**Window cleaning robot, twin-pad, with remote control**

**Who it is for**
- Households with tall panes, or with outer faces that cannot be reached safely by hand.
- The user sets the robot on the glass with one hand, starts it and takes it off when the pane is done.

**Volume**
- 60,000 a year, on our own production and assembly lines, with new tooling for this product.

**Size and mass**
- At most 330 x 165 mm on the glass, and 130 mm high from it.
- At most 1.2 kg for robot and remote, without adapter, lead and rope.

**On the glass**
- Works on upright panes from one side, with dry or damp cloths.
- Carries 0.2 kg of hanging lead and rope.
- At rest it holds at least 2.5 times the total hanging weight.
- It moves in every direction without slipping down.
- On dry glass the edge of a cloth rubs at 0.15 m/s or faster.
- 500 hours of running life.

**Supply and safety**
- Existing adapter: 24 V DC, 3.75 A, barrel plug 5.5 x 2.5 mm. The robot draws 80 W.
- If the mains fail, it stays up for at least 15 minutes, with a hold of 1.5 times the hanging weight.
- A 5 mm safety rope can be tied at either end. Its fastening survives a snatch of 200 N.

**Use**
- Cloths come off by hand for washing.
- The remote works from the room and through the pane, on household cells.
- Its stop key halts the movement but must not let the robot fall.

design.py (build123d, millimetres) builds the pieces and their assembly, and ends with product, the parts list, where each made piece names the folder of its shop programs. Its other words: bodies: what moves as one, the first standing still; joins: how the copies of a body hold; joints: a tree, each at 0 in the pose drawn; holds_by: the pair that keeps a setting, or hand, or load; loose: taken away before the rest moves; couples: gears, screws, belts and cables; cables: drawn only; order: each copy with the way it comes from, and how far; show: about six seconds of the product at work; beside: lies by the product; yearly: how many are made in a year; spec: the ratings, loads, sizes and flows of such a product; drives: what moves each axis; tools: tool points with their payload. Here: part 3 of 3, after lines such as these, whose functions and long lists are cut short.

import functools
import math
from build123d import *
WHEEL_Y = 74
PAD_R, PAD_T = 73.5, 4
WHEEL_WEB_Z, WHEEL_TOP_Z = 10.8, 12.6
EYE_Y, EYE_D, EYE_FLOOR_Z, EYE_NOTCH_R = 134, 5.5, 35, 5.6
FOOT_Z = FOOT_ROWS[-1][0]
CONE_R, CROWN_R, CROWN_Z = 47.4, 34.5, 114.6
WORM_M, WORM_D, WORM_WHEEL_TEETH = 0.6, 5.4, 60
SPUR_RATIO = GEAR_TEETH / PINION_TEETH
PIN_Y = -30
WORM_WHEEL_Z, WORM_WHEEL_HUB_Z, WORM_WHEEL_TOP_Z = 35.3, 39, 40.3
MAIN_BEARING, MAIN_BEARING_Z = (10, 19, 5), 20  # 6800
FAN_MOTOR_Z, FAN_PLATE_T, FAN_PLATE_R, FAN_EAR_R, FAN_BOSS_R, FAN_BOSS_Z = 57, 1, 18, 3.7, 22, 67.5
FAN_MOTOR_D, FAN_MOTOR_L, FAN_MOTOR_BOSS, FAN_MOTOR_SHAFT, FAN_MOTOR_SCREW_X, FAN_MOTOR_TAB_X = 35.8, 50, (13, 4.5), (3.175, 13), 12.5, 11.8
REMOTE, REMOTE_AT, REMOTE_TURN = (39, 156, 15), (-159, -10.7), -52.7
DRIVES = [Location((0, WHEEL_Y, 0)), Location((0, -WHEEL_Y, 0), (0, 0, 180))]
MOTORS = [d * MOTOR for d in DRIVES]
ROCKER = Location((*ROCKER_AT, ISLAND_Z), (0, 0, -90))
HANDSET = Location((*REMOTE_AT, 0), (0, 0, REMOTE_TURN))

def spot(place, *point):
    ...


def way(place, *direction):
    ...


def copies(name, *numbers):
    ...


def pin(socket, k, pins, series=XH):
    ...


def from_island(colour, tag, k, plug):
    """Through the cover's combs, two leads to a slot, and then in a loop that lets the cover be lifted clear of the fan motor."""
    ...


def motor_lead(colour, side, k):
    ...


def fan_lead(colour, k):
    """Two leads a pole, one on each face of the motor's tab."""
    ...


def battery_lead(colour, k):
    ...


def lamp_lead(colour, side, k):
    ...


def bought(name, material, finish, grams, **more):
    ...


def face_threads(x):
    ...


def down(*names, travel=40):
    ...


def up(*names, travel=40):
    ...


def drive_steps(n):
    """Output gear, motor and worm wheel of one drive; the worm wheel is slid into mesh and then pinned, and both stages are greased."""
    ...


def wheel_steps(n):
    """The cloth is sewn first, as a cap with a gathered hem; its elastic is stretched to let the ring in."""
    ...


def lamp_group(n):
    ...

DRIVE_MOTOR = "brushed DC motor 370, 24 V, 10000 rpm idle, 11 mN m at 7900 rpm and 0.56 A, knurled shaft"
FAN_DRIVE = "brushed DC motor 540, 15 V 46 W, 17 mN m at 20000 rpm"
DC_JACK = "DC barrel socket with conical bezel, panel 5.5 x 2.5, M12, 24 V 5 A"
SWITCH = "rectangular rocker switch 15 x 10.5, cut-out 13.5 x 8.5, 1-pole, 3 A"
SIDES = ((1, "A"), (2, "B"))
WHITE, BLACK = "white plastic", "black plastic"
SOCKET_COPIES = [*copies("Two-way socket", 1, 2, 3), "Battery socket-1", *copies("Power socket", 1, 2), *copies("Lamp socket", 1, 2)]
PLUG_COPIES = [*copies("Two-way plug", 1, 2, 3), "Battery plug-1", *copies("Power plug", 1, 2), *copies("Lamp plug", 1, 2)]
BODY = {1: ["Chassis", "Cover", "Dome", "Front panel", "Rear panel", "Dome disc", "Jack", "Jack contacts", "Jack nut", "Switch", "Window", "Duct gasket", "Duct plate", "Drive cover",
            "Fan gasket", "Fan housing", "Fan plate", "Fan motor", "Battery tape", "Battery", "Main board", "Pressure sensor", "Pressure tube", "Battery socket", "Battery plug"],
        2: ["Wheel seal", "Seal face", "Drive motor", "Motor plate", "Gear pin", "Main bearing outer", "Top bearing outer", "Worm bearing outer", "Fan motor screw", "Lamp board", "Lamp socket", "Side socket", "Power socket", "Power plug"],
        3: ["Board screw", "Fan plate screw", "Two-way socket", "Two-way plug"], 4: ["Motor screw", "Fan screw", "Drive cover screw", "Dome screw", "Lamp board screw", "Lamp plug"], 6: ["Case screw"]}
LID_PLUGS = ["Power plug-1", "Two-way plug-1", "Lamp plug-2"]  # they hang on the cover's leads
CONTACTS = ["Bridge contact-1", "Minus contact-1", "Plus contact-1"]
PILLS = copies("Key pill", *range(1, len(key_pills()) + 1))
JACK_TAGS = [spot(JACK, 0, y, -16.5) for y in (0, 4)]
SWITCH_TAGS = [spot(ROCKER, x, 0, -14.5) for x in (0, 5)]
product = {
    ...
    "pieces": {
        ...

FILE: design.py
        "Drive motor shaft": bought(DRIVE_MOTOR, "steel", "steel", 0.5),
        "Fan motor": bought(FAN_DRIVE, "steel", "zinc steel", 158, threads=face_threads(FAN_MOTOR_SCREW_X)),
        "Fan motor shaft": bought(FAN_DRIVE, "steel", "steel", 1),
        "Jack": bought(DC_JACK, "pa6, glass-filled", BLACK, 2, threads=[{"male": True, "d": 12, "pitch": 1, "from": [0, 0, -14], "to": [0, 0, 0]}]),
        "Jack contacts": bought(DC_JACK, "brass, nickel-plated", "nickel", 0.6),
        "Jack nut": bought(DC_JACK, "brass, nickel-plated", "nickel", 2, threads=[{"male": False, "d": 12, "pitch": 1, "from": [0, 0, -6.3], "to": [0, 0, -2]}]),
        "Switch": bought(SWITCH, "pa66", BLACK, 1.4),
        "Switch rocker": bought(SWITCH, "pa66", BLACK, 0.5),
        "Battery": bought("lithium polymer pack 4S 14.8 V 700 mAh, 3.5 A, with protection and balancing board and thermistor", "lithium cells", "blue plastic", 62),
        "Pressure sensor": bought("gauge pressure sensor XGZP6859D, -10 kPa, 3.3 V, I2C", "pps", BLACK, 0.4),
        "Two-way socket": bought("JST XH socket B2B-XH-A, 3 A", "pa66", WHITE, 0.25),
        "Two-way plug": bought("JST XH plug XHP-2, 3 A", "pa66", WHITE, 0.2),
        "Battery socket": bought("JST XH socket B3B-XH-A, 3 A", "pa66", WHITE, 0.35),
        "Battery plug": bought("JST XH plug XHP-3, 3 A", "pa66", WHITE, 0.3),
        "Power socket": bought("JST XH socket B4B-XH-A, 3 A a pin", "pa66", WHITE, 0.45),
        "Power plug": bought("JST XH plug XHP-4, 3 A a pin", "pa66", WHITE, 0.4),
        "Lamp socket": bought("JST PH socket B6B-PH-K, 2 A", "pa66", WHITE, 0.3),
        "Side socket": bought("JST PH side-entry socket S6B-PH-K, 2 A", "pa66", WHITE, 0.3),
        "Lamp plug": bought("JST PH plug PHR-6, 2 A", "pa66", WHITE, 0.25),
        "Bridge contact": bought("clip-on AAA battery contact, spring and pip", "spring steel", "nickel", 0.8),
        "Minus contact": bought("clip-on AAA battery contact with spring and solder tag", "spring steel", "nickel", 0.4),
        "Plus contact": bought("clip-on AAA battery contact with pip and solder tag", "spring steel", "nickel", 0.3),
        "Key pill": bought("conductive carbon pill 4 x 0.5 for silicone keypads", "silicone, carbon-filled", "black rubber", 0.01),

        "Pad elastic": bought("braided elastic tape 6 x 1, a loop of 260 that stretches to 520", "fabric", "#a3a4ae fabric", 0.8),
        "Cell": {"bought": "CELL AAA"},
        "Gear pin": {"bought": "ISO2338 3x20"},
        "Worm clip": {"bought": "DIN6799 3.2"},
        "Lug insert": {"bought": "INSERT M3x5.7"},
        # The bearings are sealed and greased, and the M3 screws have a locking patch; their standard names leave that out
        **{f"Main bearing {ring}": {"bought": "BEARING 6800"} for ring in ("inner", "outer")},
        **{f"{name} bearing {ring}": {"bought": "BEARING 684"} for name in ("Top", "Worm") for ring in ("inner", "outer")},
        "Motor screw": {"bought": "ISO7045 M3x4"},
        "Wheel screw": {"bought": "ISO7045 M3x8"},
        "Wheel washer": {"bought": "ISO7089 M3"},
        "Fan motor screw": {"bought": "ISO7045 M3x4"},
        "Fan screw": {"bought": "TAPPING 2.9x13"},
        **{f"{name} screw": {"bought": "TAPPING 2.9x9.5"} for name in ("Drive cover", "Fan plate", "Board", "Dome", "Case")},
        "Lamp board screw": {"bought": "TAPPING 2.2x6.5"},
        "Remote screw": {"bought": "TAPPING 2.2x9.5"},
    },
    "bodies": {
        **{f"wheel {s}": [f"{name}-{n}" for name in ("Output gear", "Lug insert", "Main bearing inner", "Top bearing inner", "Wheel", "Wheel washer", "Wheel screw", "Pad ring", "Pad", "Pad hem", "Pad elastic")] for n, s in SIDES},
        "body": [f"{name}-{k + 1}" for count, names in BODY.items() for name in names for k in range(count)],
        **{f"worm wheel {s}": [f"Worm wheel-{n}"] for n, s in SIDES},
        **{f"worm {s}": [f"{name}-{n}" for name in ("Worm", "Drive motor shaft", "Worm bearing inner", "Worm clip")] for n, s in SIDES},
        "fan": ["Fan motor shaft-1", "Impeller hub-1", "Impeller-1", "Impeller shroud-1"],
        "rocker": ["Switch rocker-1"],
        "remote": ["Remote base-1", "Remote top-1", "Keypad-1", *PILLS, "Remote board-1", "Remote door-1", *copies("Remote screw", 1, 2, 3, 4), *CONTACTS, *copies("Cell", 1, 2)],
    },
    "joins": [
        ["Front panel-1", "Cover-1", "glue"], ["Rear panel-1", "Cover-1", "glue"], ["Dome disc-1", "Dome-1", "glue"], ["Switch-1", "Cover-1", "snap"],
        ["Duct gasket-1", "Duct plate-1", "glue"], ["Fan gasket-1", "Drive cover-1", "glue"], ["Battery tape-1", "Chassis-1", "glue"], ["Battery-1", "Battery tape-1", "glue"],
        ["Impeller hub-1", "Fan motor shaft-1", "press"], ["Impeller-1", "Impeller hub-1", "overmould"], ["Impeller shroud-1", "Impeller-1", "weld"],
        ["Pressure tube-1", "Duct plate-1", "press"], ["Pressure tube-1", "Pressure sensor-1", "press"], ["Pressure sensor-1", "Main board-1", "solder"],
        *[[socket, "Main board-1", "solder"] for socket in SOCKET_COPIES], *[[plug, socket, "press"] for plug, socket in zip(PLUG_COPIES, SOCKET_COPIES)],
        *[[f"{a}-{n}", f"{b}-{n}", how] for n in (1, 2) for a, b, how in (
            ("Worm", "Drive motor shaft", "press"), ("Lug insert", "Output gear", "press"), ("Main bearing inner", "Output gear", "press"),
            ("Top bearing inner", "Output gear", "press"), ("Worm bearing inner", "Worm", "press"), ("Pad ring", "Wheel", "snap"), ("Pad hem", "Pad", "sew"),
            ("Pad elastic", "Pad hem", "sew"), ("Seal face", "Wheel seal", "glue"), ("Side socket", "Lamp board", "solder"))],
        *[[f"{a}-{n}", b, how] for n in (1, 2) for a, b, how in (
            ("Main bearing outer", "Duct plate-1", "press"), ("Top bearing outer", "Drive cover-1", "press"), ("Gear pin", "Duct plate-1", "press"), ("Wheel seal", "Chassis-1", "glue"))],
        *[[f"Lamp plug-{n + 2}", f"Side socket-{n}", "press"] for n in (1, 2)],
        ["Remote door-1", "Remote base-1", "snap"], *[[contact, "Remote base-1", "clamp"] for contact in CONTACTS], *[[contact, "Remote board-1", "solder"] for contact in CONTACTS[1:]],
        *[["Keypad-1", pill, "overmould"] for pill in PILLS],
    ],
    "joints": [
        {"name": "wheel A", "type": "hinge", "on": "wheel A", "moves": "body", "at": [0, WHEEL_Y, MAIN_BEARING_Z], "axis": [0, 0, -1]},
        {"name": "wheel B", "type": "hinge", "on": "body", "moves": "wheel B", "at": [0, -WHEEL_Y, MAIN_BEARING_Z], "axis": [0, 0, 1]},
        {"name": "fan", "type": "hinge", "on": "body", "moves": "fan", "at": [0, 0, FAN_MOTOR_Z], "axis": [0, 0, 1]},
        *[{"name": f"worm wheel {s}", "type": "hinge", "on": "body", "moves": f"worm wheel {s}", "at": spot(DRIVES[n - 1], 0, PIN_Y, WORM_WHEEL_Z), "axis": [0, 0, 1]} for n, s in SIDES],
        *[{"name": f"worm {s}", "type": "hinge", "on": "body", "moves": f"worm {s}", "at": spot(MOTORS[n - 1], 0, 0, 0), "axis": way(MOTORS[n - 1], 0, 0, 1)} for n, s in SIDES],
        {"name": "rocker", "type": "hinge", "on": "body", "moves": "rocker", "at": spot(ROCKER, 0, 0, 0.75), "axis": way(ROCKER, 0, 1, 0), "range": [0, 22], "holds_by": ["Switch-1", "Switch rocker-1"]},
        {"name": "remote picked up", "type": "slide", "on": "wheel A", "moves": "remote", "at": [*REMOTE_AT, 0], "axis": [0, 0, 1], "range": [0, 130], "loose": True},
    ],
    "couples": [
        *[{"follows": f"worm wheel {s}", "drive": f"wheel {s}", "ratio": -SPUR_RATIO, "between": [f"Worm wheel-{n}", f"Output gear-{n}"]} for n, s in SIDES],
        *[{"follows": f"worm {s}", "drive": f"worm wheel {s}", "ratio": -WORM_WHEEL_TEETH, "between": [f"Worm-{n}", f"Worm wheel-{n}"]} for n, s in SIDES],
    ],
    # Wheels: 11 mN m x 318 x 0.47 at 7900 rpm, with worm and spur stage packed in PAO grease with PTFE (friction 0.1); the bridges' current limit sets the peak.
    "drives": [
        *[{"joint": f"wheel {s}", "by": [f"Drive motor-{n}", f"Drive motor shaft-{n}"], "rated": 1.6, "peak": 2.0, "speed": 150} for n, s in SIDES],
        {"joint": "fan", "by": ["Fan motor-1", "Fan motor shaft-1"], "rated": 0.017, "peak": 0.02, "speed": 120000},
    ],
    "tools": [{"on": "Pad-2", "at": [0, -WHEEL_Y, 0], "payload_kg": 0.2}],
    # Rails: the adapter gives 24 V, 3.75 A through the jack and two pins a pole of the power plug; the battery gives 14.8 V, 3.5 A through its three-pin plug, with its thermistor.
    # Diodes join them; the rocker (switch plug) opens the main transistor, which cuts fan and wheels; the charger chip, 16.8 V 0.29 A, lies before it. A converter makes 3.3 V, 0.1 A.
    # Fan motor, 15 V, 3.1 A and 3.5 A at its peak: fan transistor, two pins a pole of the second power plug. It is wound for the battery and pulsed down from the adapter;
    # in a power cut the wheels stop, and it is pulsed to 12 V, at which it keeps 1.85 kPa for over 20 minutes.
    # Drive motors, 0.56 A and limited to 0.7 A: one H-bridge and one two-way plug each. No brakes or encoders: gyro, shunts and the pressure sensor sit on the main board.
    # Lamps and receivers, 3.3 V 20 mA: six leads each. The remote's stop key halts the wheels. Remote: two cells, 3 V, 0.1 A, through the contacts' tags.
    "cables": [
        *[from_island(("red", "black")[k // 2], JACK_TAGS[k // 2], k + 2, pin("power", k, 4)) for k in range(4)],
        *[from_island("white", SWITCH_TAGS[k], k, pin("switch", k, 2)) for k in range(2)],
        *[motor_lead(colour, side, k) for side in (0, 1) for k, colour in enumerate(("red", "black"))],
        *[fan_lead(("red", "black")[k // 2], k) for k in range(4)],
        *[battery_lead(colour, k) for k, colour in enumerate(("black", "white", "red"))],
        *[lamp_lead(colour, side, k) for side in (0, 1) for k, colour in enumerate(("black", "red", "white", "orange", "green", "blue"))],
    ],
    "order": [
        {"put": ["Chassis-1"]},
        up(*copies("Wheel seal", 1, 2), travel=10), up(*copies("Seal face", 1, 2), travel=10), down("Window-1"),
        lamp_group(1), down("@lamps 1"), down(*copies("Lamp board screw", 1, 2)), {"put": ["Lamp plug-3"], "path": [[7, 0, 0], [0, 0, 40]]},
        {"group": "duct", "steps": [{"put": ["Duct plate-1"]}, up("Duct gasket-1", travel=15), down("Main bearing outer-1", "Main bearing inner-1"), down("Main bearing outer-2", "Main bearing inner-2"), down("Pressure tube-1")]},
        down("@duct"), *drive_steps(1), *drive_steps(2),
        {"group": "roof", "steps": [{"put": ["Drive cover-1"]}, up("Top bearing outer-1", "Top bearing inner-1"), up("Top bearing outer-2", "Top bearing inner-2"), down("Fan gasket-1", travel=15)]},
        down("@roof"), down(*copies("Drive cover screw", 1, 2, 3, 4)),
        {"group": "fan", "steps": [{"put": ["Fan housing-1"]},
                                   {"group": "fan motor", "steps": [{"put": ["Fan motor-1", "Fan motor shaft-1"]}, up("Fan plate-1", travel=20), up(*copies("Fan motor screw", 1, 2), travel=20)]},
                                   up("@fan motor", travel=75), up(*copies("Fan plate screw", 1, 2, 3), travel=30),
                                   {"group": "rotor", "steps": [{"put": ["Impeller hub-1"]}, up("Impeller-1", travel=20), up("Impeller shroud-1", travel=10)]}, up("@rotor", travel=20)]},
        down("@fan"), down(*copies("Fan screw", 1, 2, 3, 4), travel=70),
        {"group": "board", "steps": [{"put": ["Main board-1"]}, down(*SOCKET_COPIES, travel=10), up("Pressure sensor-1", travel=10)]},
        down("@board", travel=75), down(*copies("Board screw", 1, 2, 3)), down("Battery tape-1"), down("Battery-1"), down(*[plug for plug in PLUG_COPIES if plug not in LID_PLUGS]),
        # The leads of jack and rocker are soldered on in the upturned cover and pressed into its combs. The cover is then held over the chassis, plugged in and lowered.
        {"group": "lid", "steps": [{"put": ["Cover-1"]}, down("Front panel-1", "Rear panel-1", travel=10), down("Jack-1", "Jack contacts-1"), up("Jack nut-1", travel=45), down("Switch-1", "Switch rocker-1"),
                                   down("Dome-1"), up(*copies("Dome screw", 1, 2, 3, 4), travel=45), down("Dome disc-1", travel=10),
                                   lamp_group(2), up("@lamps 2"), up(*copies("Lamp board screw", 3, 4)), {"put": ["Lamp plug-4"], "path": [[0, -7, 0], [0, 0, -40]]}]},
        down(*LID_PLUGS), down("@lid", travel=100), up(*copies("Case screw", 1, 2, 3, 4, 5, 6), travel=45),
        *wheel_steps(1), *wheel_steps(2),
        {"group": "remote", "steps": [{"put": ["Remote top-1"]}, {"group": "keys", "steps": [{"put": ["Keypad-1"]}, up(*PILLS, travel=5)]}, up("@keys", travel=15),
                                      {"group": "circuit", "steps": [{"put": ["Remote board-1"]}, {"put": CONTACTS[1:], "from": way(HANDSET, 0, -1, 0), "travel": 10}]}, up("@circuit", travel=15),
                                      {"group": "back", "steps": [{"put": ["Remote base-1"]}, down(CONTACTS[0], travel=15)]}, up("@back", travel=20),
                                      up(*copies("Remote screw", 1, 2, 3, 4), travel=20), up(*copies("Cell", 1, 2), travel=20), up("Remote door-1", travel=15)]},
        down("@remote"),
    ],
    "beside": ["Remote base-1"],
    "show": [
        {"move": {"rocker": 22}, "seconds": 0.4},
        {"light": True, "seconds": 0.2},
        {"move": {"fan": 1080}, "seconds": 0.5},
        {"move": {"wheel A": -40, "wheel B": -150, "fan": 2520}, "seconds": 1},
        {"move": {"wheel A": -5, "wheel B": 0, "fan": 3960}, "seconds": 1},
        {"move": {"wheel A": -90, "wheel B": -270, "fan": 6120}, "seconds": 1.5},
        {"move": {"wheel A": 0, "wheel B": 0, "fan": 8280}, "seconds": 1.5},
    ],
    # Loads: the vacuum on each pad's circle of 136, the wheel's torque when it wipes a dry pane, and the snatch of the safety rope when the robot falls. The flows' pressure is that vacuum, 2.8 kPa below the room's
    "spec": {"grams": 1070, "size": [None, 2 * (WHEEL_Y + PAD_R), None], "volts": 24, "watts": 80,
             "flows": [{"of": "air", "bar": 0.028, "in": [22, side * WHEEL_Y, WHEEL_WEB_Z - 3], "out": [-CONE_R + 8, 0, FOOT_Z + 12], "bore": 4} for side in (-1, 1)],
             "loads": [{"on": "Cover-1", "newtons": 200, "way": [0, 1, 0], "at": [0, EYE_Y + EYE_D / 2, EYE_FLOOR_Z - 1]}, {"joint": "wheel B", "newton_metres": 1.6},
                       *[{"on": f"Wheel-{n}", "newtons": 41, "way": [0, 0, -1]} for n in (1, 2)]]},
}
